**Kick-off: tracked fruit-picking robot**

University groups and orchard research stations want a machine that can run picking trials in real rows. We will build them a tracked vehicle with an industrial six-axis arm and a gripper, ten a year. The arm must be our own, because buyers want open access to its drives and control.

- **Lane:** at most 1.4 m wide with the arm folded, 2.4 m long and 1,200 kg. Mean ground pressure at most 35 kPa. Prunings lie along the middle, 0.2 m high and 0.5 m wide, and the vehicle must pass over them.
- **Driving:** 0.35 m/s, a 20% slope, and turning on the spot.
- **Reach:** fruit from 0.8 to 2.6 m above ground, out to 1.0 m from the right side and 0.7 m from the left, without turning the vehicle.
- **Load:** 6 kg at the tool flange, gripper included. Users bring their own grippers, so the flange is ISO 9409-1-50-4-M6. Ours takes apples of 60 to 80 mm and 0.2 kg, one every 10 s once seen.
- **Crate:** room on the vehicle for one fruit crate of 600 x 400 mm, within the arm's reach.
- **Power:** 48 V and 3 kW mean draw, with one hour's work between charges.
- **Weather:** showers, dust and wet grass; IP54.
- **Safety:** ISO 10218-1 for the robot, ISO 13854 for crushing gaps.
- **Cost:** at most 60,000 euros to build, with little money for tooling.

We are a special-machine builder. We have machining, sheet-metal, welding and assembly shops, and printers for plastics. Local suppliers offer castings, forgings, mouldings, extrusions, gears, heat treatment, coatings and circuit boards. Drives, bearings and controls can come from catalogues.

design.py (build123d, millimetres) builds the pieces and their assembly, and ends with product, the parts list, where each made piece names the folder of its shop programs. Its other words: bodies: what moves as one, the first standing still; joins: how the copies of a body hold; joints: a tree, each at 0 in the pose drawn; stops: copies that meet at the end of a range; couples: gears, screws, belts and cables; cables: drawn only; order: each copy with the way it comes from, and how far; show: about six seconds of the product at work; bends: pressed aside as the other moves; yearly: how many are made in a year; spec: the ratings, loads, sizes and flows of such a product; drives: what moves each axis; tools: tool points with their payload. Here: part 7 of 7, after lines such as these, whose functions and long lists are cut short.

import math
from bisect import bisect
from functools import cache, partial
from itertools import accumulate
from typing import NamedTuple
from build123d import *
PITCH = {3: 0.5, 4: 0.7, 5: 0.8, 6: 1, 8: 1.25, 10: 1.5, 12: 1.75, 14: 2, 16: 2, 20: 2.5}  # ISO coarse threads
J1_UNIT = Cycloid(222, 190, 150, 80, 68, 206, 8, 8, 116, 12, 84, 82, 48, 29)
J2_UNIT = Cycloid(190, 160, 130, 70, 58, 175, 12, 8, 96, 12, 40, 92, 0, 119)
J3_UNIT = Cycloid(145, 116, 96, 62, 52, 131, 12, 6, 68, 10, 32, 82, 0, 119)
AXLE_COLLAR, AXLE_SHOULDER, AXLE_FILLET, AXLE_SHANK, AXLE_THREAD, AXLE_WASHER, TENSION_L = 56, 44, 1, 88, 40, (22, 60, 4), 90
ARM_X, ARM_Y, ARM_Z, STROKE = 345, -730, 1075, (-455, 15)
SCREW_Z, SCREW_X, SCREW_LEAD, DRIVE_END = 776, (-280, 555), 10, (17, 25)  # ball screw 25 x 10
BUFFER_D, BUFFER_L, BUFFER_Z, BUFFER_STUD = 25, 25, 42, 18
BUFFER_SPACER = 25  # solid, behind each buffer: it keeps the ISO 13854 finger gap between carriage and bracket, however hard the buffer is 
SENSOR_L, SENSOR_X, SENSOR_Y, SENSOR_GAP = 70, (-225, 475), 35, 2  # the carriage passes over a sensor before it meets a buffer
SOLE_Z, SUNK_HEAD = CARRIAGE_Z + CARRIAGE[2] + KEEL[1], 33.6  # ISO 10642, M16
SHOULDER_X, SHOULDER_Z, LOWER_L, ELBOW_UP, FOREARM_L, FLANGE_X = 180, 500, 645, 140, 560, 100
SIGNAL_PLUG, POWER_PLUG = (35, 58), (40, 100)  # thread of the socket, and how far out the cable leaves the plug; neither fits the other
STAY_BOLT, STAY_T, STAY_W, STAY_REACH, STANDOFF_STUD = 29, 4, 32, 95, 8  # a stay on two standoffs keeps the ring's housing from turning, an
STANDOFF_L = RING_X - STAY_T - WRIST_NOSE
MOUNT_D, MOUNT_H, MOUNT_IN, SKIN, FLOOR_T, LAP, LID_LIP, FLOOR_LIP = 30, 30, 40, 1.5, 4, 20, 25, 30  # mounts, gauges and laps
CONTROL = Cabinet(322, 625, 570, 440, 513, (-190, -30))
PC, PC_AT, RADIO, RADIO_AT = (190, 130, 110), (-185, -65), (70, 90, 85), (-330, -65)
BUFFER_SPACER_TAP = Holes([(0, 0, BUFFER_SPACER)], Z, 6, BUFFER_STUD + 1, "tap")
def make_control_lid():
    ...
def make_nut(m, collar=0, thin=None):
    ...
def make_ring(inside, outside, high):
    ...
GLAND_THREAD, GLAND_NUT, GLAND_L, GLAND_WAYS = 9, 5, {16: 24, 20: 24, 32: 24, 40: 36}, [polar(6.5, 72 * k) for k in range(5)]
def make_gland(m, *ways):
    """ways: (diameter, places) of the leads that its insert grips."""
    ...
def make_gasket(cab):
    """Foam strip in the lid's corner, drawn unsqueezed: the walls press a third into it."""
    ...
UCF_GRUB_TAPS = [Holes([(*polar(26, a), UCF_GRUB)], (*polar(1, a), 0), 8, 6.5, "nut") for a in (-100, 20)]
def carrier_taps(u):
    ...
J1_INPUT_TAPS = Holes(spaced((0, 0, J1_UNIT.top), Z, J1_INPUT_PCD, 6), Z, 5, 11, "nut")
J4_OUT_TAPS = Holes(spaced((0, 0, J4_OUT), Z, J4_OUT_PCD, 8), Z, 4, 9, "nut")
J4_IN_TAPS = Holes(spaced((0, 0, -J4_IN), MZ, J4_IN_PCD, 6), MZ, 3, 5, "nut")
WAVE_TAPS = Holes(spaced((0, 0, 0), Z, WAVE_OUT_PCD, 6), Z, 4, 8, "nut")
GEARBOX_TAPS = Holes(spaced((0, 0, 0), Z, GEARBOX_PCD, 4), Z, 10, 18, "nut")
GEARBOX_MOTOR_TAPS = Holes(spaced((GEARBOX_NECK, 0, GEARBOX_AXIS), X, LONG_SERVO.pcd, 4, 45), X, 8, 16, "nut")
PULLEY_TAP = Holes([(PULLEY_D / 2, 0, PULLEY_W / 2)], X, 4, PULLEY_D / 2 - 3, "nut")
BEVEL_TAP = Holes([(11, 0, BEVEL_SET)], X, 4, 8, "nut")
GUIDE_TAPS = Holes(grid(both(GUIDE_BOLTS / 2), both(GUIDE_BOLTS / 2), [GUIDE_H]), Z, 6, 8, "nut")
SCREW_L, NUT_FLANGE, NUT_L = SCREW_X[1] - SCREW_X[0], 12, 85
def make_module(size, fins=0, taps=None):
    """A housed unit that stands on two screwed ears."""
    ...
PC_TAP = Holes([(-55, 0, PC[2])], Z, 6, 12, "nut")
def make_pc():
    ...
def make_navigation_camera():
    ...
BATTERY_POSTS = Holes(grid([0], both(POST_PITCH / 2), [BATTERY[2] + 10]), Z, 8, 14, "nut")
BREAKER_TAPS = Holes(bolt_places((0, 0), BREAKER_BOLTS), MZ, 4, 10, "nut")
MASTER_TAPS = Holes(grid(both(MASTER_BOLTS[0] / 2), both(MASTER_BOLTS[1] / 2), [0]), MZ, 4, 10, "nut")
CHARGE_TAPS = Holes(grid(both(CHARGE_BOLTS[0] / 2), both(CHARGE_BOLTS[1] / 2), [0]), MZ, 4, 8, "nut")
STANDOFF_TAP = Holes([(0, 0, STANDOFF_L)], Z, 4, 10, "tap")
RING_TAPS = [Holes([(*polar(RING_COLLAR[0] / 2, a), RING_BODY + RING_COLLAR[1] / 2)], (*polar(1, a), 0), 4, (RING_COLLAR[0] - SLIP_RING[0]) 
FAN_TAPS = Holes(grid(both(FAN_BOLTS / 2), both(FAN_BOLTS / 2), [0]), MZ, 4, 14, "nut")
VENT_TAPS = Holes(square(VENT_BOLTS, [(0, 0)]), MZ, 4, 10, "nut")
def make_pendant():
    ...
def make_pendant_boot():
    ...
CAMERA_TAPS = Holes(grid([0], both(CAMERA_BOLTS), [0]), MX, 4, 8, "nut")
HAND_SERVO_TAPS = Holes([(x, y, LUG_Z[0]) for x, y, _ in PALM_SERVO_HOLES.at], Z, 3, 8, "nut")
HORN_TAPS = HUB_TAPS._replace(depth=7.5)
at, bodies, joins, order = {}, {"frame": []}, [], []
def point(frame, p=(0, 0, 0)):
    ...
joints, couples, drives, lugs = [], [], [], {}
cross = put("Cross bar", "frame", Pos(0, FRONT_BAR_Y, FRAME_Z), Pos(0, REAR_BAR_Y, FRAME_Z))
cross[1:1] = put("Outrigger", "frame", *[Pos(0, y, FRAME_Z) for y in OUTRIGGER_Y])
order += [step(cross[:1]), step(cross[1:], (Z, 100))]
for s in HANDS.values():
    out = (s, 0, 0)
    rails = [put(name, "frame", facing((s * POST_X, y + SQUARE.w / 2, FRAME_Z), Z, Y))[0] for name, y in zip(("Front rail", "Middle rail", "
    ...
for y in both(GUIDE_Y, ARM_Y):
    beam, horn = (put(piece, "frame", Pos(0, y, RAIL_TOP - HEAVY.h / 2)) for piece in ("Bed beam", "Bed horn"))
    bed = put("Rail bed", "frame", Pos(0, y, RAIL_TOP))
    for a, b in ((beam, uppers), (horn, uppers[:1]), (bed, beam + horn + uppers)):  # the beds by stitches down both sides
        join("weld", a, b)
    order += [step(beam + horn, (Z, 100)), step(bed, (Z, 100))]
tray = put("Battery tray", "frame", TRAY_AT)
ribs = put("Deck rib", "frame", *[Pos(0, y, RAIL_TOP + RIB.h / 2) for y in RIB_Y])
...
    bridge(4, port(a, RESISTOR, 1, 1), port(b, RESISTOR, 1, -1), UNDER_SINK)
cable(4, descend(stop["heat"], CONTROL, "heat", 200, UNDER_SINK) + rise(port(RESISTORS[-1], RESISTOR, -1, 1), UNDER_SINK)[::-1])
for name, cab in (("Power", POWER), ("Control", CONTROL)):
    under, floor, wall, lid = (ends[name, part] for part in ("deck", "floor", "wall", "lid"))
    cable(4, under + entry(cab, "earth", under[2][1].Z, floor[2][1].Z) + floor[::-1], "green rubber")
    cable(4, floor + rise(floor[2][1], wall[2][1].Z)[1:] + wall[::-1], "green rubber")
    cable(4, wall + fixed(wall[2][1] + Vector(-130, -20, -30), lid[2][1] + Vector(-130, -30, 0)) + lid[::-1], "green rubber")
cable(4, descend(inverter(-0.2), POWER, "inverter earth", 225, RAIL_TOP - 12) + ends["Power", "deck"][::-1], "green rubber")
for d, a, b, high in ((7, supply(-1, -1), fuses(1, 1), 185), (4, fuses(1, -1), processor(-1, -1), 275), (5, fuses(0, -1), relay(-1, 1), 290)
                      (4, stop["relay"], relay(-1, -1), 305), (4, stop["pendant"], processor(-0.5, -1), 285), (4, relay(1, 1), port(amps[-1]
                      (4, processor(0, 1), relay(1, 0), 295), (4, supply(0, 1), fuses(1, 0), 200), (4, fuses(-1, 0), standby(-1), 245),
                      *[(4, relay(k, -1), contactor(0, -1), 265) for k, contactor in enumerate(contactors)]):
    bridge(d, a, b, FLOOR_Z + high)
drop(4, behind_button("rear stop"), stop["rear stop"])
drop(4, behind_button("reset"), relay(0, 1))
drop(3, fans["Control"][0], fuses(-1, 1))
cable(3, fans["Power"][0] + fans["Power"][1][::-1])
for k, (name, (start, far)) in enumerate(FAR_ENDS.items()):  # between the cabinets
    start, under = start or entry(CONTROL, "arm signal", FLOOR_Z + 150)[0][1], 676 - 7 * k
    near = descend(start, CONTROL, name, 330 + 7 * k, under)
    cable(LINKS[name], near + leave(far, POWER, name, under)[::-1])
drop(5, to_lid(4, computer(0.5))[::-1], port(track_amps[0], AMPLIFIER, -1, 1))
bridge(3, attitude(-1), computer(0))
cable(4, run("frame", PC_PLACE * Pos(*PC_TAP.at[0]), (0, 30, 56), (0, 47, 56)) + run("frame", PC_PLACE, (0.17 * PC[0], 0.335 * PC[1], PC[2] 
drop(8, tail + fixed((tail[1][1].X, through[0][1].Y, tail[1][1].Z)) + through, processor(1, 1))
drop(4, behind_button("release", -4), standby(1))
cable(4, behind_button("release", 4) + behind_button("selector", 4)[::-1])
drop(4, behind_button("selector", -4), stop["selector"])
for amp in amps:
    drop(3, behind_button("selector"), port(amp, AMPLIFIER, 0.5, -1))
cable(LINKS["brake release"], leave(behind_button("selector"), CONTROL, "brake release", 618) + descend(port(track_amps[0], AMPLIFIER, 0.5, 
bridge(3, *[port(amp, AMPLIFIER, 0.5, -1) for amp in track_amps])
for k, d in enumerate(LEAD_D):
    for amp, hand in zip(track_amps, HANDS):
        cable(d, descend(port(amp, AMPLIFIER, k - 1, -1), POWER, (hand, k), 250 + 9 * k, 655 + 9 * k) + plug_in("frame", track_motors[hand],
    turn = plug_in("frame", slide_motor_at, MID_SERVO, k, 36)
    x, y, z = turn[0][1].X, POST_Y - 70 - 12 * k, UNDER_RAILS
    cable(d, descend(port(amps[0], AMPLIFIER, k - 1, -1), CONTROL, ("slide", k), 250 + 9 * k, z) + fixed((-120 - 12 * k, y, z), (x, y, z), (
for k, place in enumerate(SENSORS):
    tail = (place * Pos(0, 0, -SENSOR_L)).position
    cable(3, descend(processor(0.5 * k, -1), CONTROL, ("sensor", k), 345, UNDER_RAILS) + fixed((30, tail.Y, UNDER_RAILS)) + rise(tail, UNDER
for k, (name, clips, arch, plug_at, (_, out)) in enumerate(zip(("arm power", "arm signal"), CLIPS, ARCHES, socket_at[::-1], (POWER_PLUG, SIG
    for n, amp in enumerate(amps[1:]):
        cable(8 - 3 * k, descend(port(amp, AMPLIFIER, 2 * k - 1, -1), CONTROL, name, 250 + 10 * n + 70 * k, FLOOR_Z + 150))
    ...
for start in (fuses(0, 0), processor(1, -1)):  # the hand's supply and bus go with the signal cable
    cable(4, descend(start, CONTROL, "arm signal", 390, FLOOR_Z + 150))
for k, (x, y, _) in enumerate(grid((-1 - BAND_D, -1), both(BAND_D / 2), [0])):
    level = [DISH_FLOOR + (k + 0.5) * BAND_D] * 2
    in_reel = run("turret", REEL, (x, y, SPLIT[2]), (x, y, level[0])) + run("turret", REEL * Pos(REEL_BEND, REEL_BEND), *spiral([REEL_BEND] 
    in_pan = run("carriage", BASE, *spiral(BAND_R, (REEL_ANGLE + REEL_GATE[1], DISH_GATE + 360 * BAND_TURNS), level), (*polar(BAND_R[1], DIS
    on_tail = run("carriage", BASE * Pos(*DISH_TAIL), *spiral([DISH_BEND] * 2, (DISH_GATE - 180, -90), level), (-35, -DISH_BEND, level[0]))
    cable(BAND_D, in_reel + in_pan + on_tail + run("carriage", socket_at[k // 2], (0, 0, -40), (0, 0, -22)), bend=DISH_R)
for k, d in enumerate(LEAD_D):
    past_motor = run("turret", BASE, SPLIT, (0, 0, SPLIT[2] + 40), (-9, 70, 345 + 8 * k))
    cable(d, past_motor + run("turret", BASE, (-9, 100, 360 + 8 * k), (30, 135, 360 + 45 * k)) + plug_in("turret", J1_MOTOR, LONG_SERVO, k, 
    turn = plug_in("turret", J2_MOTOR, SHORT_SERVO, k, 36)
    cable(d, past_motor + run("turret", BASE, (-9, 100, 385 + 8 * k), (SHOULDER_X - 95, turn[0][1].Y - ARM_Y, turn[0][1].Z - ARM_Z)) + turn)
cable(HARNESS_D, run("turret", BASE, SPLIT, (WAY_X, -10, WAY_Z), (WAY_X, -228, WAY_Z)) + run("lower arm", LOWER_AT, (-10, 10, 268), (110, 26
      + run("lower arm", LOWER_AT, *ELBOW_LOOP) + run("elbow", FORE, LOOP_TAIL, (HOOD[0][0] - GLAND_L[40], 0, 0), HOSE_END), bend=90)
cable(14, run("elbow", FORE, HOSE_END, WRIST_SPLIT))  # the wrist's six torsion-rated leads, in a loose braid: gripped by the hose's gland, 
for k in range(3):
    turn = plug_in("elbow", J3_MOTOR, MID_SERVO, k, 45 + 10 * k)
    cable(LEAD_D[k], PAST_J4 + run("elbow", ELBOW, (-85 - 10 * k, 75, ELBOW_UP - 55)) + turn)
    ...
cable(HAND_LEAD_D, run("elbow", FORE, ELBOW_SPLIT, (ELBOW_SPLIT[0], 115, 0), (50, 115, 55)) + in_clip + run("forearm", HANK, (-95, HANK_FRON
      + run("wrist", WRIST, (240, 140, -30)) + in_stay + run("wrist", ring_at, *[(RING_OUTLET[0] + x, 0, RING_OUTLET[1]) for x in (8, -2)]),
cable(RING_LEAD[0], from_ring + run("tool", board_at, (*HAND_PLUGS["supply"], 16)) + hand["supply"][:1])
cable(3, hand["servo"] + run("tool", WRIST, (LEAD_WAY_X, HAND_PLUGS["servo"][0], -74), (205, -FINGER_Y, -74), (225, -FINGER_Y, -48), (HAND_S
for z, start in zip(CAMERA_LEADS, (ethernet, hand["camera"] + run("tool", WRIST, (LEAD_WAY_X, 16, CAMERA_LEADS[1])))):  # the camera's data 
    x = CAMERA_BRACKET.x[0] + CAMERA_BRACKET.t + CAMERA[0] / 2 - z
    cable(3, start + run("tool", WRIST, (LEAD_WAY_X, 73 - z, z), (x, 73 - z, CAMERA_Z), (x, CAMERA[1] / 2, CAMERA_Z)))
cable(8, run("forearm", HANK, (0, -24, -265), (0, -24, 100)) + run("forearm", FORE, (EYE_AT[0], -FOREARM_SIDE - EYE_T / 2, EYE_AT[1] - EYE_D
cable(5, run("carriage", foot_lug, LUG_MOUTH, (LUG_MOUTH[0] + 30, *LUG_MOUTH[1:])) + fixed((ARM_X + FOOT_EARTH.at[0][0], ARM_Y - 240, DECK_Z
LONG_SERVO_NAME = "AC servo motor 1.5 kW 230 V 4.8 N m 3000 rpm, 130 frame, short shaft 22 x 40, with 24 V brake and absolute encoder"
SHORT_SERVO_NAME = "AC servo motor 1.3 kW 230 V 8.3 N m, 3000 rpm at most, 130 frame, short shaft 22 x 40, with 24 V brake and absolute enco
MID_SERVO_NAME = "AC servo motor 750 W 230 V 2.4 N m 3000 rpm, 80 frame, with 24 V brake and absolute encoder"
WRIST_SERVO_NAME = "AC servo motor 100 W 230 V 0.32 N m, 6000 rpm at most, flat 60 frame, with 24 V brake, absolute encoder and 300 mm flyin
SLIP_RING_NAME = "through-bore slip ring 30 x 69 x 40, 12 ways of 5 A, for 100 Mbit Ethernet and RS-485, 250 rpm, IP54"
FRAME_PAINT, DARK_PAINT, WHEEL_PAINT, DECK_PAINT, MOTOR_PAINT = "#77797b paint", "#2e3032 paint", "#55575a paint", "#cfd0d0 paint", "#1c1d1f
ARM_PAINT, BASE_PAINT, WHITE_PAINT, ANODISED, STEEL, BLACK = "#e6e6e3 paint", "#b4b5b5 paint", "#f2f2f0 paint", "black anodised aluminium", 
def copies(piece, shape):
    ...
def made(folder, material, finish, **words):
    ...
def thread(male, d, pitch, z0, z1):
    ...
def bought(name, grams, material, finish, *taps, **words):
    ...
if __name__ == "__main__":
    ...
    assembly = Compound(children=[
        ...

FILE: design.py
        *copies("Pendant gland", make_gland(16, (8, [(0, 0)]))),  # Pendant gland
        *copies("Gland nut", make_ring(16, 24, 5)),  # Gland nut
        *copies("Control lid", make_control_lid()),  # Control lid
        *copies("Control gasket", make_gasket(CONTROL)),  # Control gasket
        *copies("Pendant", make_pendant()),  # Pendant
        *copies("Pendant boot", make_pendant_boot()),  # Pendant boot
        *copies("Computer", make_pc()),  # Computer
        *copies("Attitude unit", make_module(RADIO)),  # Attitude unit
        *copies("Nut M4", make_nut(4)),  # Nut M4
        *copies("Navigation camera", make_navigation_camera()),  # Navigation camera
    ])

product = {
    "name": "Tracked fruit-picking robot",
    "yearly": 10,
    "pieces": {
        "Cross bar": made("cross_bar", "mild steel S235", FRAME_PAINT),
        "Outrigger": made("outrigger", "mild steel S235", FRAME_PAINT),
        "Front rail": made("front_rail", "mild steel S235", FRAME_PAINT),
        "Middle rail": made("middle_rail", "mild steel S235", FRAME_PAINT),
        "Rear rail": made("rear_rail", "mild steel S235", FRAME_PAINT),
        "Hanger": made("hanger", "mild steel S235", FRAME_PAINT),
        "Track beam": made("track_beam", "structural steel S355", DARK_PAINT),
        "Idler carrier": made("idler_carrier", "mild steel S235", DARK_PAINT),
        "Tension block": made("tension_block", "mild steel S235", DARK_PAINT),
        "Outrigger pad": made("outrigger_pad", "mild steel S235", FRAME_PAINT),
        "Post": made("post", "structural steel S355", FRAME_PAINT),
        "Upper rail": made("upper_rail", "structural steel S355", FRAME_PAINT),
        "Bed beam": made("bed_beam", "structural steel S355", FRAME_PAINT),
        "Bed horn": made("bed_horn", "structural steel S355", FRAME_PAINT),
        "Side plate": made("side_plate", "mild steel S235", DARK_PAINT),
        "Battery tray": made("battery_tray", "mild steel S235", DARK_PAINT),
        "Deck rib": made("deck_rib", "mild steel S235", FRAME_PAINT),
        "Deck": made("deck", "mild steel S235", DECK_PAINT),
        "Earth stud": {"bought": "STUD M5x12"},
        "Earth lug": bought("bare ring terminal 6 mm2, M5", 2.5, "copper, tinned", "tin"),
        "Nut M5": {"bought": "ISO4032 M5"},
        "Heat sink": made("heat_sink", "aluminium 5052-H32", ANODISED),
        "Sink spacer": bought("round spacer M5 x 35, plain, outside 10", 16, "stainless steel 304", STEEL),
        "Screw M5x45": {"bought": "ISO4762 M5x45"},
        "Braking resistor": bought("braking resistor 400 W 40 ohm, aluminium housed, IP65, with a thermal switch that opens at 180 C", 950, "aluminium", "aluminium"),
        "Cable clamp": bought("rubber-lined steel cable clamp DIN 3016, for 18", 9, "zinc steel", "zinc steel"),
        "Tapping screw": {"bought": "TAPPING 4.2x9.5"},
        "Track": bought("rubber track belt 180 x 72 x 51 links, steel cords and core bars", 24000, "rubber", "black rubber"),
        "Stub axle": made("stub_axle", "alloy steel 42CrMo4", "blackened steel", threads=[thread(True, 20, PITCH[20], -AXLE_SHANK, AXLE_THREAD - AXLE_SHANK)]),
        "Axle sleeve": made("axle_sleeve", "mild steel S235", DARK_PAINT),
        "Washer M20": bought("large or penny washer ISO7093 M20, 60 x 4, zinc steel", 77, "mild steel", "zinc steel"),
        "Lock nut M20": {"bought": "ISO7040 M20"},
        "Tension screw": {"bought": "ISO4017 M12x90"},
        "Nut M12": {"bought": "ISO4032 M12"},
        "Wheel": made("wheel", "ductile iron", WHEEL_PAINT),
        "Hub cap": bought("ribbed rubber end cap for a bore of 72, 7 high", 14, "rubber NBR", "black rubber"),
        "Bearing 6207 inner ring": bought("ball bearing 6207-2RS, 35 x 72 x 17", 90, "steel", STEEL),
        "Bearing 6207 outer ring": bought("ball bearing 6207-2RS, 35 x 72 x 17", 200, "steel", STEEL),
        "Circlip": bought("external circlip DIN 471, 35 x 1.5", 4, "spring steel", "blackened steel", flexible=True),
        "Sprocket shaft": made("sprocket_shaft", "steel C45", "blackened steel"),
        "Key": bought("parallel key DIN 6885 A 12 x 8 x 125", 92, "steel", STEEL),
        "Gearbox key": bought("parallel key DIN 6885 A 12 x 8 x 110", 81, "steel", STEEL),
        "Flange bearing housing": bought("self-aligning square flange ball bearing UCF208, bore 40, with two grub screws", 1620, "cast iron", WHEEL_PAINT),
        "Flange bearing ring": bought("self-aligning square flange ball bearing UCF208, bore 40, with two grub screws", 280, "steel", STEEL, *UCF_GRUB_TAPS),
        "Sprocket plate": made("sprocket_plate", "steel C45", "zinc steel"),
        "Sprocket hub": made("sprocket_hub", "steel C45", "zinc steel"),
        "Sprocket drum": made("sprocket_drum", "aluminium 6061-T6", "aluminium"),
        "Set screw M6x6": {"bought": "ISO4026 M6x6"},
        "Gearbox housing": bought("right-angle hypoid gearbox 100 to 1, 450 N m, hollow shaft 40", 8500, "aluminium", MOTOR_PAINT, GEARBOX_TAPS, GEARBOX_MOTOR_TAPS),
        "Gearbox output": bought("right-angle hypoid gearbox 100 to 1, 450 N m, hollow shaft 40", 4200, "steel", STEEL),
        "Gearbox input": bought("right-angle hypoid gearbox 100 to 1, 450 N m, hollow shaft 40", 850, "steel", STEEL),
        "Gearbox sleeve": made("gearbox_sleeve", "steel C45", "blackened steel"),
        "Shaft circlip": bought("external circlip DIN 471, 40 x 1.75", 6, "spring steel", "blackened steel", flexible=True),
        "Torque arm": made("torque_arm", "mild steel S235", DARK_PAINT),
        "Torque bush": bought("bonded rubber bush 16 x 40 x 30, between steel sleeves", 115, "steel and NR", "blackened steel"),
        "Long servo stator": bought(LONG_SERVO_NAME, 4700, "aluminium, steel and copper", MOTOR_PAINT),
        "Long servo brake": bought(LONG_SERVO_NAME, 1900, "steel", MOTOR_PAINT),
        "Long servo encoder": bought(LONG_SERVO_NAME, 450, "aluminium", MOTOR_PAINT),
        "Long servo rotor": bought(LONG_SERVO_NAME, 1950, "steel", STEEL),
        "Set screw M8x6": {"bought": "ISO4026 M8x6"},
        "Screw M14x30": {"bought": "ISO4762 M14x30"},
        "Screw M8x25": {"bought": "ISO4762 M8x25"},
        "Screw M10x25": {"bought": "ISO4762 M10x25"},
        "Screw M10x45": {"bought": "ISO4762 M10x45"},
        "A frame": made("a_frame", "mild steel S235", DECK_PAINT),
        "Screw M16x30": {"bought": "ISO4762 M16x30"},
        "Battery": bought("sealed lead battery 12 V 100 Ah", 30000, "ABS and lead", BLACK, BATTERY_POSTS),
        "Battery pad": bought("self-adhesive closed-cell EPDM foam pad 100 x 25 x 15", 6, "foam", "black rubber"),
        "Battery strap": made("battery_strap", "mild steel S235", DARK_PAINT),
        "Battery rod": {"bought": "ROD M8x260"},
        "Lock nut M8": {"bought": "ISO7040 M8"},
        "Battery stop": made("battery_stop", "mild steel S235", DARK_PAINT),
        "Screw M8x16": {"bought": "ISO4762 M8x16"},
        "Terminal fuse": bought("battery terminal fuse 200 A 58 V, on its holder", 75, "copper and PA6", BLACK),
        "Battery link": bought("braided copper battery link 50 mm2, 250 A, M8 holes 70 apart", 38, "copper, tinned", "tin"),
        "Screw M8x12": {"bought": "ISO4762 M8x12"},
        "Terminal boot": bought("battery terminal boot for an 18 mm post and 50 mm2 cable", 12, "rubber EPDM", "black rubber"),
        "Link boot": bought("insulating boot for a battery link of 70", 32, "rubber EPDM", "black rubber"),
        "Fuse boot": bought("insulating boot for a terminal fuse holder", 28, "rubber EPDM", "red rubber"),
        "Rail bed": made("rail_bed", "mild steel S235", FRAME_PAINT),
        "Guide rail": bought("profile rail 25 with two carriages, 840 long, 26.5 kN", 2700, "steel", STEEL),
        "Screw M6x25": {"bought": "ISO4762 M6x25"},
        "Rail cap": bought("hole cap for a profile rail 25, 11 x 2.5", 0.3, "acetal (POM)", BLACK),
        "Guide block": bought("profile rail 25 with two carriages, 840 long, 26.5 kN", 510, "steel", STEEL, GUIDE_TAPS),
        "Sensor nut": {"bought": "ISO4035 M8x1"},
        "Limit sensor": bought("inductive sensor M8 x 1, 70 long, 24 V, 4 mm range", 22, "steel", STEEL, threads=[thread(True, 8, 1, 0, -SENSOR_L)]),
        "Ball screw": bought("ball screw and nut 25 x 10, thread 835 long, 29 kN", 3200, "steel", STEEL, threads=[thread(True, 25, SCREW_LEAD, 0, SCREW_L)]),
        "Ball nut": bought("ball screw and nut 25 x 10, thread 835 long, 29 kN", 572, "steel", STEEL, threads=[thread(False, 25, SCREW_LEAD, -NUT_FLANGE, NUT_L - NUT_FLANGE)]),
        "Mid servo stator": bought(MID_SERVO_NAME, 1700, "aluminium, steel and copper", MOTOR_PAINT),
        "Mid servo brake": bought(MID_SERVO_NAME, 700, "steel", MOTOR_PAINT),
        "Mid servo encoder": bought(MID_SERVO_NAME, 150, "aluminium", MOTOR_PAINT),
        "Mid servo rotor": bought(MID_SERVO_NAME, 650, "steel", STEEL),
        "Coupling": bought("jaw coupling 40 x 50 with clamp hubs, bores 19 and 17", 130, "aluminium", "aluminium"),
        "Nut housing": made("nut_housing", "aluminium 6061-T6", "aluminium"),
        "Fixed support ring": bought("fixed support FK20, angular contact bearing pair and lock nut", 340, "steel", STEEL),
        "Buffer": bought("rubber stop buffer 25 x 25, M6 stud 18 mm", 26, "steel and NR", "black rubber", threads=[thread(True, 6, 1, 0, -BUFFER_STUD)]),
        "Buffer spacer": made("buffer_spacer", "steel C45", "zinc steel", threads=[thread(True, 6, PITCH[6], 0, -BUFFER_STUD), thread(False, 6, PITCH[6], BUFFER_SPACER, BUFFER_SPACER - BUFFER_SPACER_TAP.depth)]),
        "Screw bracket": made("screw_bracket", "aluminium 6061-T6", "aluminium"),
        "Fixed support": bought("fixed support FK20, angular contact bearing pair and lock nut", 920, "steel", "blackened steel"),
        "Screw M6x30": {"bought": "ISO4762 M6x30"},
        "Floating support ring": bought("floating support FF20, ball bearing", 90, "steel", STEEL),
        "Floating support": bought("floating support FF20, ball bearing", 380, "steel", "blackened steel"),
        "Motor bracket": made("motor_bracket", "aluminium 6061-T6", "aluminium"),
        "Screw M6x20": {"bought": "ISO4762 M6x20"},
        "Screw M8x35": {"bought": "ISO4762 M8x35"},
        "Slide cover": made("slide_cover", "steel DC01", WHITE_PAINT),
        "Screw cover": made("screw_cover", "steel DC01", DECK_PAINT),
        "Front guard": made("front_guard", "steel DC01", DECK_PAINT),
        "Rear guard": made("rear_guard", "steel DC01", DECK_PAINT),
        "Guard end": made("guard_end", "steel DC01", DECK_PAINT),
        "Slot brush": bought("self-adhesive strip brush, back 8 x 5, bristles 20, cut to length", 65, "PA6", "light grey plastic", flexible=True),
        "Slide pan": made("slide_pan", "steel DC01", DARK_PAINT),
        "End pan": made("end_pan", "steel DC01", DARK_PAINT),
        "Button screw M4x6": {"bought": "ISO7380 M4x6"},
        "Carriage": made("carriage", "mild steel S235", FRAME_PAINT),
        "Keel": made("keel", "mild steel S235", FRAME_PAINT),
        "Sole plate": made("sole_plate", "mild steel S235", FRAME_PAINT),
        "Screw M10x60": {"bought": "ISO4762 M10x60"},
        "Column": made("column", "mild steel S235", WHEEL_PAINT),
        "Countersunk screw M16x40": bought("countersunk socket screw ISO 10642, M16 x 40, class 10.9", 80, "steel", "zinc steel", threads=[thread(True, 16, PITCH[16], (16 - SUNK_HEAD) / 2, -40)]),
        "Screw M16x40": {"bought": "ISO4762 M16x40"},
        "Screw M8x30": {"bought": "ISO4762 M8x30"},
        "Top plate": made("top_plate", "mild steel S235", DARK_PAINT),
        "Screw M16x45": {"bought": "ISO4762 M16x45"},
        "Dowel 8x20": {"bought": "ISO2338 8x20"},
        "J1 reducer case": bought("hollow cycloidal reducer 29 to 1, 490 N m, bore 48, with main bearings and seals", 5600, "steel", "blackened steel"),
        "J1 reducer carrier": bought("hollow cycloidal reducer 29 to 1, 490 N m, bore 48, with main bearings and seals", 5500, "steel", STEEL, carrier_taps(J1_UNIT)),
        "J1 reducer discs": bought("hollow cycloidal reducer 29 to 1, 490 N m, bore 48, with main bearings and seals", 2300, "steel", STEEL),
        "J1 reducer eccentric": bought("hollow cycloidal reducer 29 to 1, 490 N m, bore 48, with main bearings and seals", 1400, "steel", STEEL, J1_INPUT_TAPS),
        "Centre gear": made("centre_gear", "alloy steel 42CrMo4", "steel"),
        "J1 pinion": made("j1_pinion", "alloy steel 42CrMo4", "steel"),
        "Arm socket": bought("keyed circular panel socket, 66 signal poles of 5 A (insert 19-35), shielded, M35 x 1", 80, "aluminium", "aluminium", threads=[thread(True, SIGNAL_PLUG[0], 1, 0, -22)]),
        "Arm plug": bought("keyed circular cable plug, 66 signal poles of 5 A (insert 19-35), shielded, angled, with cable grip", 210, "aluminium", WHEEL_PAINT),
        "Power socket": bought("keyed circular panel socket, 10 poles of 25 A and 9 of 13 A, 500 V, M40", 130, "aluminium", "aluminium", threads=[thread(True, POWER_PLUG[0], 1.5, 0, -22)]),
        "Power plug": bought("keyed circular cable plug, 10 poles of 25 A and 9 of 13 A, 500 V, angled, with cable grip", 340, "aluminium", WHEEL_PAINT),
        "Power socket nut": bought("ring nut M40 x 1.5", 21, "steel", STEEL, threads=[thread(False, POWER_PLUG[0], 1.5, 0, 5)]),
        "Screw M5x25": {"bought": "ISO4762 M5x25"},
        "Turntable": made("turntable", "aluminium 6061-T6", ARM_PAINT),
        "J1 seal": bought("rotary shaft seal 52 x 68 x 8, type AS, nbr", 15, "rubber NBR", "black rubber"),
        "Grease nipple": bought("grease nipple M6, DIN 71412 A, straight", 3.1, "zinc steel", "zinc steel", threads=[thread(True, 6, 1, 0, -5.5)]),
        "Drain plug": {"bought": "ISO4026 M10x10"},
        "Turret": made("turret", "aluminium A356", ARM_PAINT),
        "Gland plate": made("gland_plate", "aluminium 5052-H32", ARM_PAINT),
        "Hose gland": bought("hose gland M40 x 1.5, IP68, nickel-plated, insert for a hose of 26", 210, "brass", "nickel", threads=[thread(True, 40, 1.5, 0, -GLAND_THREAD)]),
        "Hose gland nut": bought("brass ring nut M40 x 1.5", 23, "brass", "nickel", threads=[thread(False, 40, 1.5, 0, GLAND_NUT)]),
        "Screw M10x70": {"bought": "ISO4762 M10x70"},
        "Arm base": made("arm_base", "cast iron", BASE_PAINT),
        "Screw M12x35": {"bought": "ISO4762 M12x35"},
        "Connector panel": made("connector_panel", "mild steel S235", BASE_PAINT),
        "Socket nut": bought("ring nut M35 x 1", 20, "steel", STEEL, threads=[thread(False, SIGNAL_PLUG[0], 1, 0, 5)]),
        "Button screw M5x12": {"bought": "ISO7380 M5x12"},
        "Set screw M5x6": {"bought": "ISO4026 M5x6"},
        "J2 reducer case": bought("cycloidal reducer 119 to 1, 600 N m, with main bearings and seals", 3400, "steel", "blackened steel"),
        "J2 reducer carrier": bought("cycloidal reducer 119 to 1, 600 N m, with main bearings and seals", 4200, "steel", STEEL, carrier_taps(J2_UNIT)),
        "J2 reducer discs": bought("cycloidal reducer 119 to 1, 600 N m, with main bearings and seals", 1900, "steel", STEEL),
        "J2 reducer eccentric": bought("cycloidal reducer 119 to 1, 600 N m, with main bearings and seals", 500, "steel", STEEL),
        "J3 reducer case": bought("cycloidal reducer 119 to 1, 245 N m, with main bearings and seals", 1800, "steel", "blackened steel"),
        "J3 reducer carrier": bought("cycloidal reducer 119 to 1, 245 N m, with main bearings and seals", 2000, "steel", STEEL, carrier_taps(J3_UNIT)),
        "J3 reducer discs": bought("cycloidal reducer 119 to 1, 245 N m, with main bearings and seals", 750, "steel", STEEL),
        "J3 reducer eccentric": bought("cycloidal reducer 119 to 1, 245 N m, with main bearings and seals", 270, "steel", STEEL),
        "Short servo stator": bought(SHORT_SERVO_NAME, 4800, "aluminium, steel and copper", MOTOR_PAINT),
        "Short servo brake": bought(SHORT_SERVO_NAME, 1900, "steel", MOTOR_PAINT),
        "Short servo encoder": bought(SHORT_SERVO_NAME, 450, "aluminium", MOTOR_PAINT),
        "Short servo rotor": bought(SHORT_SERVO_NAME, 1850, "steel", STEEL),
        "Lower arm": made("lower_arm", "aluminium A356", ARM_PAINT),
        "Washer M12": {"bought": "ISO7089 M12"},
        "Screw M12x40": {"bought": "ISO4762 M12x40"},
        "Elbow": made("elbow", "aluminium A356", ARM_PAINT),
        "Hole plug": bought("flush blanking plug for a hole of 11", 0.7, "rubber EPDM", "white rubber"),
        "Washer M10": {"bought": "ISO7089 M10"},
        "Screw M10x35": {"bought": "ISO4762 M10x35"},
        "Arm cover": made("arm_cover", "aluminium 5052-H32", ARM_PAINT),
        "Button screw M4x10": {"bought": "ISO7380 M4x10"},
        "Harness clamp": made("harness_clamp", "PA12", "white plastic"),
        "Shoulder cap": made("shoulder_cap", "PA12", ARM_PAINT),
        "Elbow cap": made("elbow_cap", "PA12", ARM_PAINT),
        "Screw M5x20": {"bought": "ISO4762 M5x20"},
        "J4 reducer housing": bought("hollow-shaft strain wave reducer, size 20, ratio 50, 25 N m, with output bearing for a tilting moment of 187 N m", 938, "steel", STEEL),
        "J4 reducer output": bought("hollow-shaft strain wave reducer, size 20, ratio 50, 25 N m, with output bearing for a tilting moment of 187 N m", 276, "steel", STEEL, J4_OUT_TAPS),
        "J4 reducer input": bought("hollow-shaft strain wave reducer, size 20, ratio 50, 25 N m, with output bearing for a tilting moment of 187 N m", 120, "steel", STEEL, J4_IN_TAPS),
        "Wrist servo stator": bought(WRIST_SERVO_NAME, 480, "aluminium, steel and copper", MOTOR_PAINT),
        "Wrist servo brake": bought(WRIST_SERVO_NAME, 220, "steel", MOTOR_PAINT),
        "Wrist servo encoder": bought(WRIST_SERVO_NAME, 60, "aluminium", MOTOR_PAINT),
        "Wrist servo rotor": bought(WRIST_SERVO_NAME, 140, "steel", STEEL),
        "J4 gear": made("j4_gear", "alloy steel 42CrMo4", "steel"),
        "J4 pinion": made("j4_pinion", "alloy steel 42CrMo4", "steel"),
        "Liner": bought("snap-in cable liner tube 17 x 19 x 90", 8, "PA6", "white plastic"),
        "Screw M3x16": {"bought": "ISO4762 M3x16"},
        "Screw M3x12": {"bought": "ISO4762 M3x12"},
        "Screw M3x20": {"bought": "ISO4762 M3x20"},
        "Gear cover": made("gear_cover", "aluminium 6061-T6", ARM_PAINT),
        "Dowel 4x12": {"bought": "ISO2338 4x12"},
        "Screw M5x12": {"bought": "ISO4762 M5x12"},
        "Set screw M4x6": {"bought": "ISO4026 M4x6"},
        "Screw M4x12": {"bought": "ISO4762 M4x12"},
        "Elbow hood": made("elbow_hood", "PA12", ARM_PAINT),
        "Screw M4x20": {"bought": "ISO4762 M4x20"},
        "Lead clamp": bought("rubber-lined steel cable clamp DIN 3016, for 7", 5, "zinc steel", "zinc steel"),
        "Screw M4x16": {"bought": "ISO4762 M4x16"},
        "Forearm": made("forearm", "aluminium A356", ARM_PAINT),
        "Neck": made("neck", "aluminium 6061-T6", ARM_PAINT),
        "Fork plug": bought("rubber blanking plug for a bore of 56", 16, "rubber EPDM", "black rubber"),
        "J5 reducer housing": bought("strain wave reducer, flat unit 17 with input shaft, 100 to 1, 24 N m", 270, "steel", STEEL),
        "J5 reducer output": bought("strain wave reducer, flat unit 17 with input shaft, 100 to 1, 24 N m", 120, "steel", STEEL, WAVE_TAPS),
        "J5 reducer input": bought("strain wave reducer, flat unit 17 with input shaft, 100 to 1, 24 N m", 80, "steel", STEEL),
        "J6 reducer housing": bought("strain wave reducer, flat unit 17 with input shaft, 50 to 1, 16 N m", 270, "steel", STEEL),
        "J6 reducer output": bought("strain wave reducer, flat unit 17 with input shaft, 50 to 1, 16 N m", 120, "steel", STEEL, WAVE_TAPS),
        "J6 reducer input": bought("strain wave reducer, flat unit 17 with input shaft, 50 to 1, 16 N m", 80, "steel", STEEL),
        "Mitre gear": bought("mitre gear, module 1.5, 20 teeth, bore 8", 45, "steel", STEEL, BEVEL_TAP),
        "Mitre spacer": made("mitre_spacer", "steel C45", "steel"),
        "Trunnion": made("trunnion", "steel C45", "steel"),
        "Cross shaft": made("cross_shaft", "steel C45", "steel"),
        "Bearing 6811 inner ring": bought("thin section ball bearing 6811-2RS, 55 x 72 x 9", 30, "steel", STEEL),
        "Bearing 6811 outer ring": bought("thin section ball bearing 6811-2RS, 55 x 72 x 9", 53, "steel", STEEL),
        "Bearing 608 inner ring": {"bought": "BEARING 608"},
        "Bearing 608 outer ring": {"bought": "BEARING 608"},
        "Wrist": made("wrist", "aluminium 6061-T6", ARM_PAINT),
        "Screw M3x25": {"bought": "ISO4762 M3x25"},
        "Pulley": bought("timing pulley T5, 20 teeth, hubless, for a 10 mm belt, bore 8", 26, "aluminium", "aluminium", PULLEY_TAP),
        "J5 belt": bought("toothed belt 10 T5/410", 10, "rubber", "black rubber"),
        "Motor plate": made("motor_plate", "mild steel S235", "zinc steel"),
        "Set screw M4x10": {"bought": "ISO4026 M4x10"},
        "Side cover": made("side_cover", "PA12", ARM_PAINT),
        "J6 belt": bought("toothed belt 10 T5/580", 14, "rubber", "black rubber"),
        "Dowel 6x12": {"bought": "ISO2338 6x12"},
        "Hand servo": bought("RS-485 bus servo actuator 12 V, 2.5 N m stall, with horn", 66, "PA6", BLACK, HAND_SERVO_TAPS),
        "Hand servo horn": bought("RS-485 bus servo actuator 12 V, 2.5 N m stall, with horn", 10, "aluminium", "aluminium", HORN_TAPS),
        "Palm": made("palm", "aluminium 6061-T6", ANODISED),
        "Screw M3x14": {"bought": "ISO4762 M3x14"},
        "Finger hub": made("finger_hub", "brass C360", "brass"),
        "Finger gear": made("finger_gear", "steel C45", "blackened steel"),
        "Finger": made("finger", "aluminium 6061-T6", ANODISED),
        "Finger pad": made("finger_pad", "silicone", "dark grey rubber"),
        "Screw M3x30": {"bought": "ISO4762 M3x30"},
        "Spacer": bought("nylon spacer sleeve 3.2 x 6 x 8", 0.2, "PA6", "white plastic"),
        "Hand board": made("hand_board", "FR4", "green plastic"),
        "Tool flange": made("tool_flange", "steel C45", "blackened steel"),
        "Adapter": made("adapter", "aluminium 6061-T6", ANODISED),
        "Screw M6x35": {"bought": "ISO4762 M6x35"},
        "Screw M6x16": {"bought": "ISO4762 M6x16"},
        "Standoff": {**bought("hexagon standoff M4 x 55, male and female, 7 across flats", 18, "mild steel", "zinc steel"),
                     "threads": [thread(True, 4, PITCH[4], 0, -STANDOFF_STUD), thread(False, 4, PITCH[4], STANDOFF_L, STANDOFF_L - STANDOFF_TAP.depth)]},
        "Slip ring housing": bought(SLIP_RING_NAME, 220, "aluminium", "aluminium"),
        "Slip ring rotor": bought(SLIP_RING_NAME, 80, "aluminium", "aluminium", *RING_TAPS),
        "Hand tube": made("hand_tube", "aluminium 6063-T6", WHITE_PAINT),
        "Hand gland": bought("cable gland M20 x 1.5, IP68, insert for a lead of 3", 11, "PA6", "light grey plastic", threads=[thread(True, 20, 1.5, 0, -GLAND_THREAD)]),
        "Hand gland nut": bought("ring nut M20 x 1.5", 2, "PA6", "light grey plastic", threads=[thread(False, 20, 1.5, 0, GLAND_NUT)]),
        "Camera gland": bought("cable gland M16 x 1.5, IP68, insert for two leads of 3", 8, "PA6", "light grey plastic", threads=[thread(True, 16, 1.5, 0, -GLAND_THREAD)]),
        "Camera bracket": made("camera_bracket", "mild steel S235", WHITE_PAINT),
        "Button screw M4x12": {"bought": "ISO7380 M4x12"},
        "Stereo camera": bought("stereo camera, base 50, Ethernet, 5 V 2.5 W", 75, "aluminium", WHEEL_PAINT, CAMERA_TAPS),
        "Screw M4x8": {"bought": "ISO4762 M4x8"},
        "Power floor": made("power_floor", "mild steel S235", WHITE_PAINT),
        "Power cable seal": bought("membrane cable entry, hole 90, sheet 4, IP54, pierced for 23 leads", 48, "rubber EPDM", "black rubber"),
        "Grommet 90 x 4": bought("open rubber grommet, hole 90, sheet 4", 23.1, "rubber", "black rubber"),

        "Inverter": bought("sine inverter 48 V to 230 V, 8 kVA, 16 kVA surge, with fan and low-voltage cut-off", 17000, "aluminium", "aluminium"),
        "Screw M4x6": {"bought": "ISO4762 M4x6"},
        "Servo amplifier": bought("servo amplifier 230 V, 10 A, 30 A peak, with safe torque off, brake chopper and DC link terminals", 1700, "aluminium", "dark grey plastic"),
        "Breaker": bought("residual current circuit breaker with overload trip, 230 V 40 A 30 mA, type B, in an IP65 housing", 620, "PC", "light grey plastic", BREAKER_TAPS),
        "Control fuse": bought("two-pole fuse holder with fuses 16 A, 125 V DC", 130, "PA6", "light grey plastic"),
        "Charge fuse": bought("covered fuse base with M8 studs and a fuse 32 A, 80 V DC", 150, "PA6", "light grey plastic"),
        "Power front": made("power_front", "steel DC01", WHITE_PAINT),
        "Power back": made("power_back", "steel DC01", WHITE_PAINT),
        "Clinch nut": {"bought": "CLINCH M4"},
        "Button screw M4x8": {"bought": "ISO7380 M4x8"},
        "Filter vent": bought("louvred filter vent 150 x 150, IP54, for a 120 fan", 170, "ABS", "white plastic", VENT_TAPS),
        "Lead gland": bought("cable gland M32 x 1.5, IP68, insert for five leads of 5", 32, "PA6", "light grey plastic", threads=[thread(True, 32, 1.5, 0, -GLAND_THREAD)]),
        "Lead gland nut": bought("ring nut M32 x 1.5", 4, "PA6", "light grey plastic", threads=[thread(False, 32, 1.5, 0, 5)]),
        "Battery switch": bought("battery changeover switch 48 V 300 A, run - off - charge, break before make", 340, "PA6", "red plastic", MASTER_TAPS),
        "Charging socket": bought("two-pole battery connector 48 V 175 A, in a panel flange", 190, "PC and copper", "grey plastic", CHARGE_TAPS),
        "Socket cap": bought("weather cap for a 175 A battery connector", 20, "rubber EPDM", "black rubber"),
        "Power lid": made("power_lid", "steel DC01", WHITE_PAINT),
        "Power gasket": bought("self-adhesive closed-cell EPDM foam strip 12 x 6, 2.2 m", 24, "foam", "black rubber"),
        "Stud M4x10": {"bought": "STUD M4x10"},
        "Rubber mount": bought("rubber buffer mount 30 x 30 M8, two studs 20 mm", 55, "steel and NR", "black rubber", threads=[thread(True, 8, 1.25, 0, -20), thread(True, 8, 1.25, MOUNT_H, MOUNT_H + 20)]),
        "Control floor": made("control_floor", "mild steel S235", WHITE_PAINT),
        "Control cable seal": bought("membrane cable entry, hole 90, sheet 4, IP54, pierced for 21 leads", 48, "rubber EPDM", "black rubber"),
        "Arm processor": bought("robot motion processor, 7 axes, with an isolated RS-485 port, 24 V 40 W", 2600, "aluminium", "dark grey plastic"),
        "Power supply": bought("DC converter 48 V to 24 V 20 A and 12 V 10 A", 1100, "aluminium", "aluminium"),
        "Contactor": bought("contactor 230 V 40 A with mirror contact, coil 24 V", 450, "PA6", "dark grey plastic"),
        "Safety relay": bought("two-channel safety relay 24 V, cross-fault detection, monitored reset, enabling input, six force-guided contacts 6 A, PL e", 380, "PA6", "yellow plastic"),
        "Fuse block": bought("fuse block, seven ways of 24 V and one of 12 V, fuses 1 to 6 A", 150, "PA6", "light grey plastic"),
        "Standby battery": bought("standby battery module 24 V 2.3 Ah, sealed lead, with float charger and fuse", 2200, "ABS and lead", "dark grey plastic"),
        "Control front": made("control_front", "steel DC01", WHITE_PAINT),
        "Control back": made("control_back", "steel DC01", WHITE_PAINT),
        "Stop board": made("stop_board", "FR4", "green plastic"),
        "Fan": bought("fan 120 x 38, 24 V 5 W", 250, "PBT-GF30", BLACK, FAN_TAPS),
        "Grommet 16 x 1.5": bought("open rubber grommet, hole 16, sheet 1.5", 0.7, "rubber", "black rubber"),
        "Stop button": bought("emergency stop button 22 mm, two break contacts, 24 V 6 A", 70, "PA6", "red plastic", threads=[thread(True, 22, 1, 0, -14)]),
        "Reset button": bought("push button 22 mm, IP65, one make contact, 24 V", 40, "PA6", "blue plastic", threads=[thread(True, 22, 1, 0, -14)]),
        "Button nut": bought("ring nut M22 x 1", 5, "PA6", BLACK, threads=[thread(False, 22, 1, 0, 6)]),
        "Isolator": bought("rotary main switch 22 mm, 230 V 40 A", 120, "PA6", "light grey plastic", threads=[thread(True, 22, 1, 0, -14)]),
        "Release button": bought("hold-to-run push button 22 mm, IP65, one make contact, 24 V 3 A", 40, "PA6", BLACK, threads=[thread(True, 22, 1, 0, -14)]),
        "Release selector": bought("lockable rotary cam switch 22 mm, IP65, off and eight ways, with two break contacts, 24 V 6 A", 160, "PA6", "light grey plastic", threads=[thread(True, 22, 1, 0, -14)]),
        "Pendant gland": bought("cable gland M16 x 1.5, IP68", 8, "PA6", "light grey plastic", threads=[thread(True, 16, 1.5, 0, -GLAND_THREAD)]),
        "Gland nut": bought("ring nut M16 x 1.5", 1.5, "PA6", "light grey plastic", threads=[thread(False, 16, 1.5, 0, 5)]),
        "Control lid": made("control_lid", "steel DC01", WHITE_PAINT),
        "Control gasket": bought("self-adhesive closed-cell EPDM foam strip 12 x 6, 2 m", 22, "foam", "black rubber"),
        "Pendant": bought("teach pendant with two-channel stop button, three-position enabling switch and mode key, 24 V 8 W", 1250, "ABS", "white plastic"),
        "Pendant boot": bought("teach pendant with two-channel stop button, three-position enabling switch and mode key, 24 V 8 W", 90, "PVC", BLACK),
        "Computer": bought("fanless industrial PC 24 V 45 W, IP65, with motion and data cards", 3000, "aluminium", MOTOR_PAINT, PC_TAP),
        "Attitude unit": bought("attitude and heading unit with two-channel radio stop receiver, 24 V 3 W", 450, "aluminium", MOTOR_PAINT),
        "Nut M4": {"bought": "ISO4032 M4"},
        "Navigation camera": bought("navigation camera on its post, 5 V 2 W", 260, "aluminium", "grey plastic", threads=[thread(True, 6, 1, 0, -10)]),
        "Harness stem": made("harness_stem", "PA12", "white plastic"),
        "Harness reel": made("harness_reel", "PA12", "white plastic"),
        "Harness dish": made("harness_dish", "PA12", "white plastic"),
        "Reel screw": {"bought": "TAPPING 4.2x19"},
        "Wave washer M4": {"bought": "DIN137 M4"},
        "Cable tie": bought("heat-stabilised nylon tie strap 4.8 x 160, 220 N", 1.2, "PA66", "white plastic"),
        "Lead bush": made("lead_bush", "silicone", "dark grey rubber"),
        "Lead stay": made("lead_stay", "mild steel S235", WHITE_PAINT),
        "Hand cap": made("hand_cap", "aluminium 6061-T6", WHITE_PAINT),
    },
    "bodies": bodies,
    "joins": joins,
    "joints": joints,
    "stops": [{"joint": "slide", "at": end, "between": ["Carriage-1", buffer]} for end, buffer in zip(STROKE, buffers)],
    "couples": couples,
    "bends": bends,
    "drives": drives,
    "tools": [{"on": "Tool flange-1", "at": point(WRIST, (FLANGE_X, 0, 0)), "payload_kg": 6}],

    "cables": cables,
    "order": order,
    "show": [{"move": {"right track": 360, "left track": 360, "slide": -300}, "seconds": 1.5},
             {"move": {"slide": 0, "J1": -25, "J2": 45, "J3": -25, "J4": 30, "J5": -70, "first finger": 35}, "seconds": 1.5},
             {"move": {"first finger": 22}, "seconds": 0.4},
             {"move": {"J6": 180, "J2": 30, "J3": -5}, "seconds": 0.8},
             {"move": {"J1": 110, "J2": 10, "J3": 30, "J4": 0, "J5": -20, "J6": 0, "slide": -200}, "seconds": 1.5},
             {"move": {"first finger": 35}, "seconds": 0.4},
             {"move": {"J1": 0, "J2": 0, "J3": 0, "J5": 0, "slide": 0, "first finger": 0}, "seconds": 1.2}],
    "spec": {"grams": 900000, "volts": 48, "watts": 3000},
}
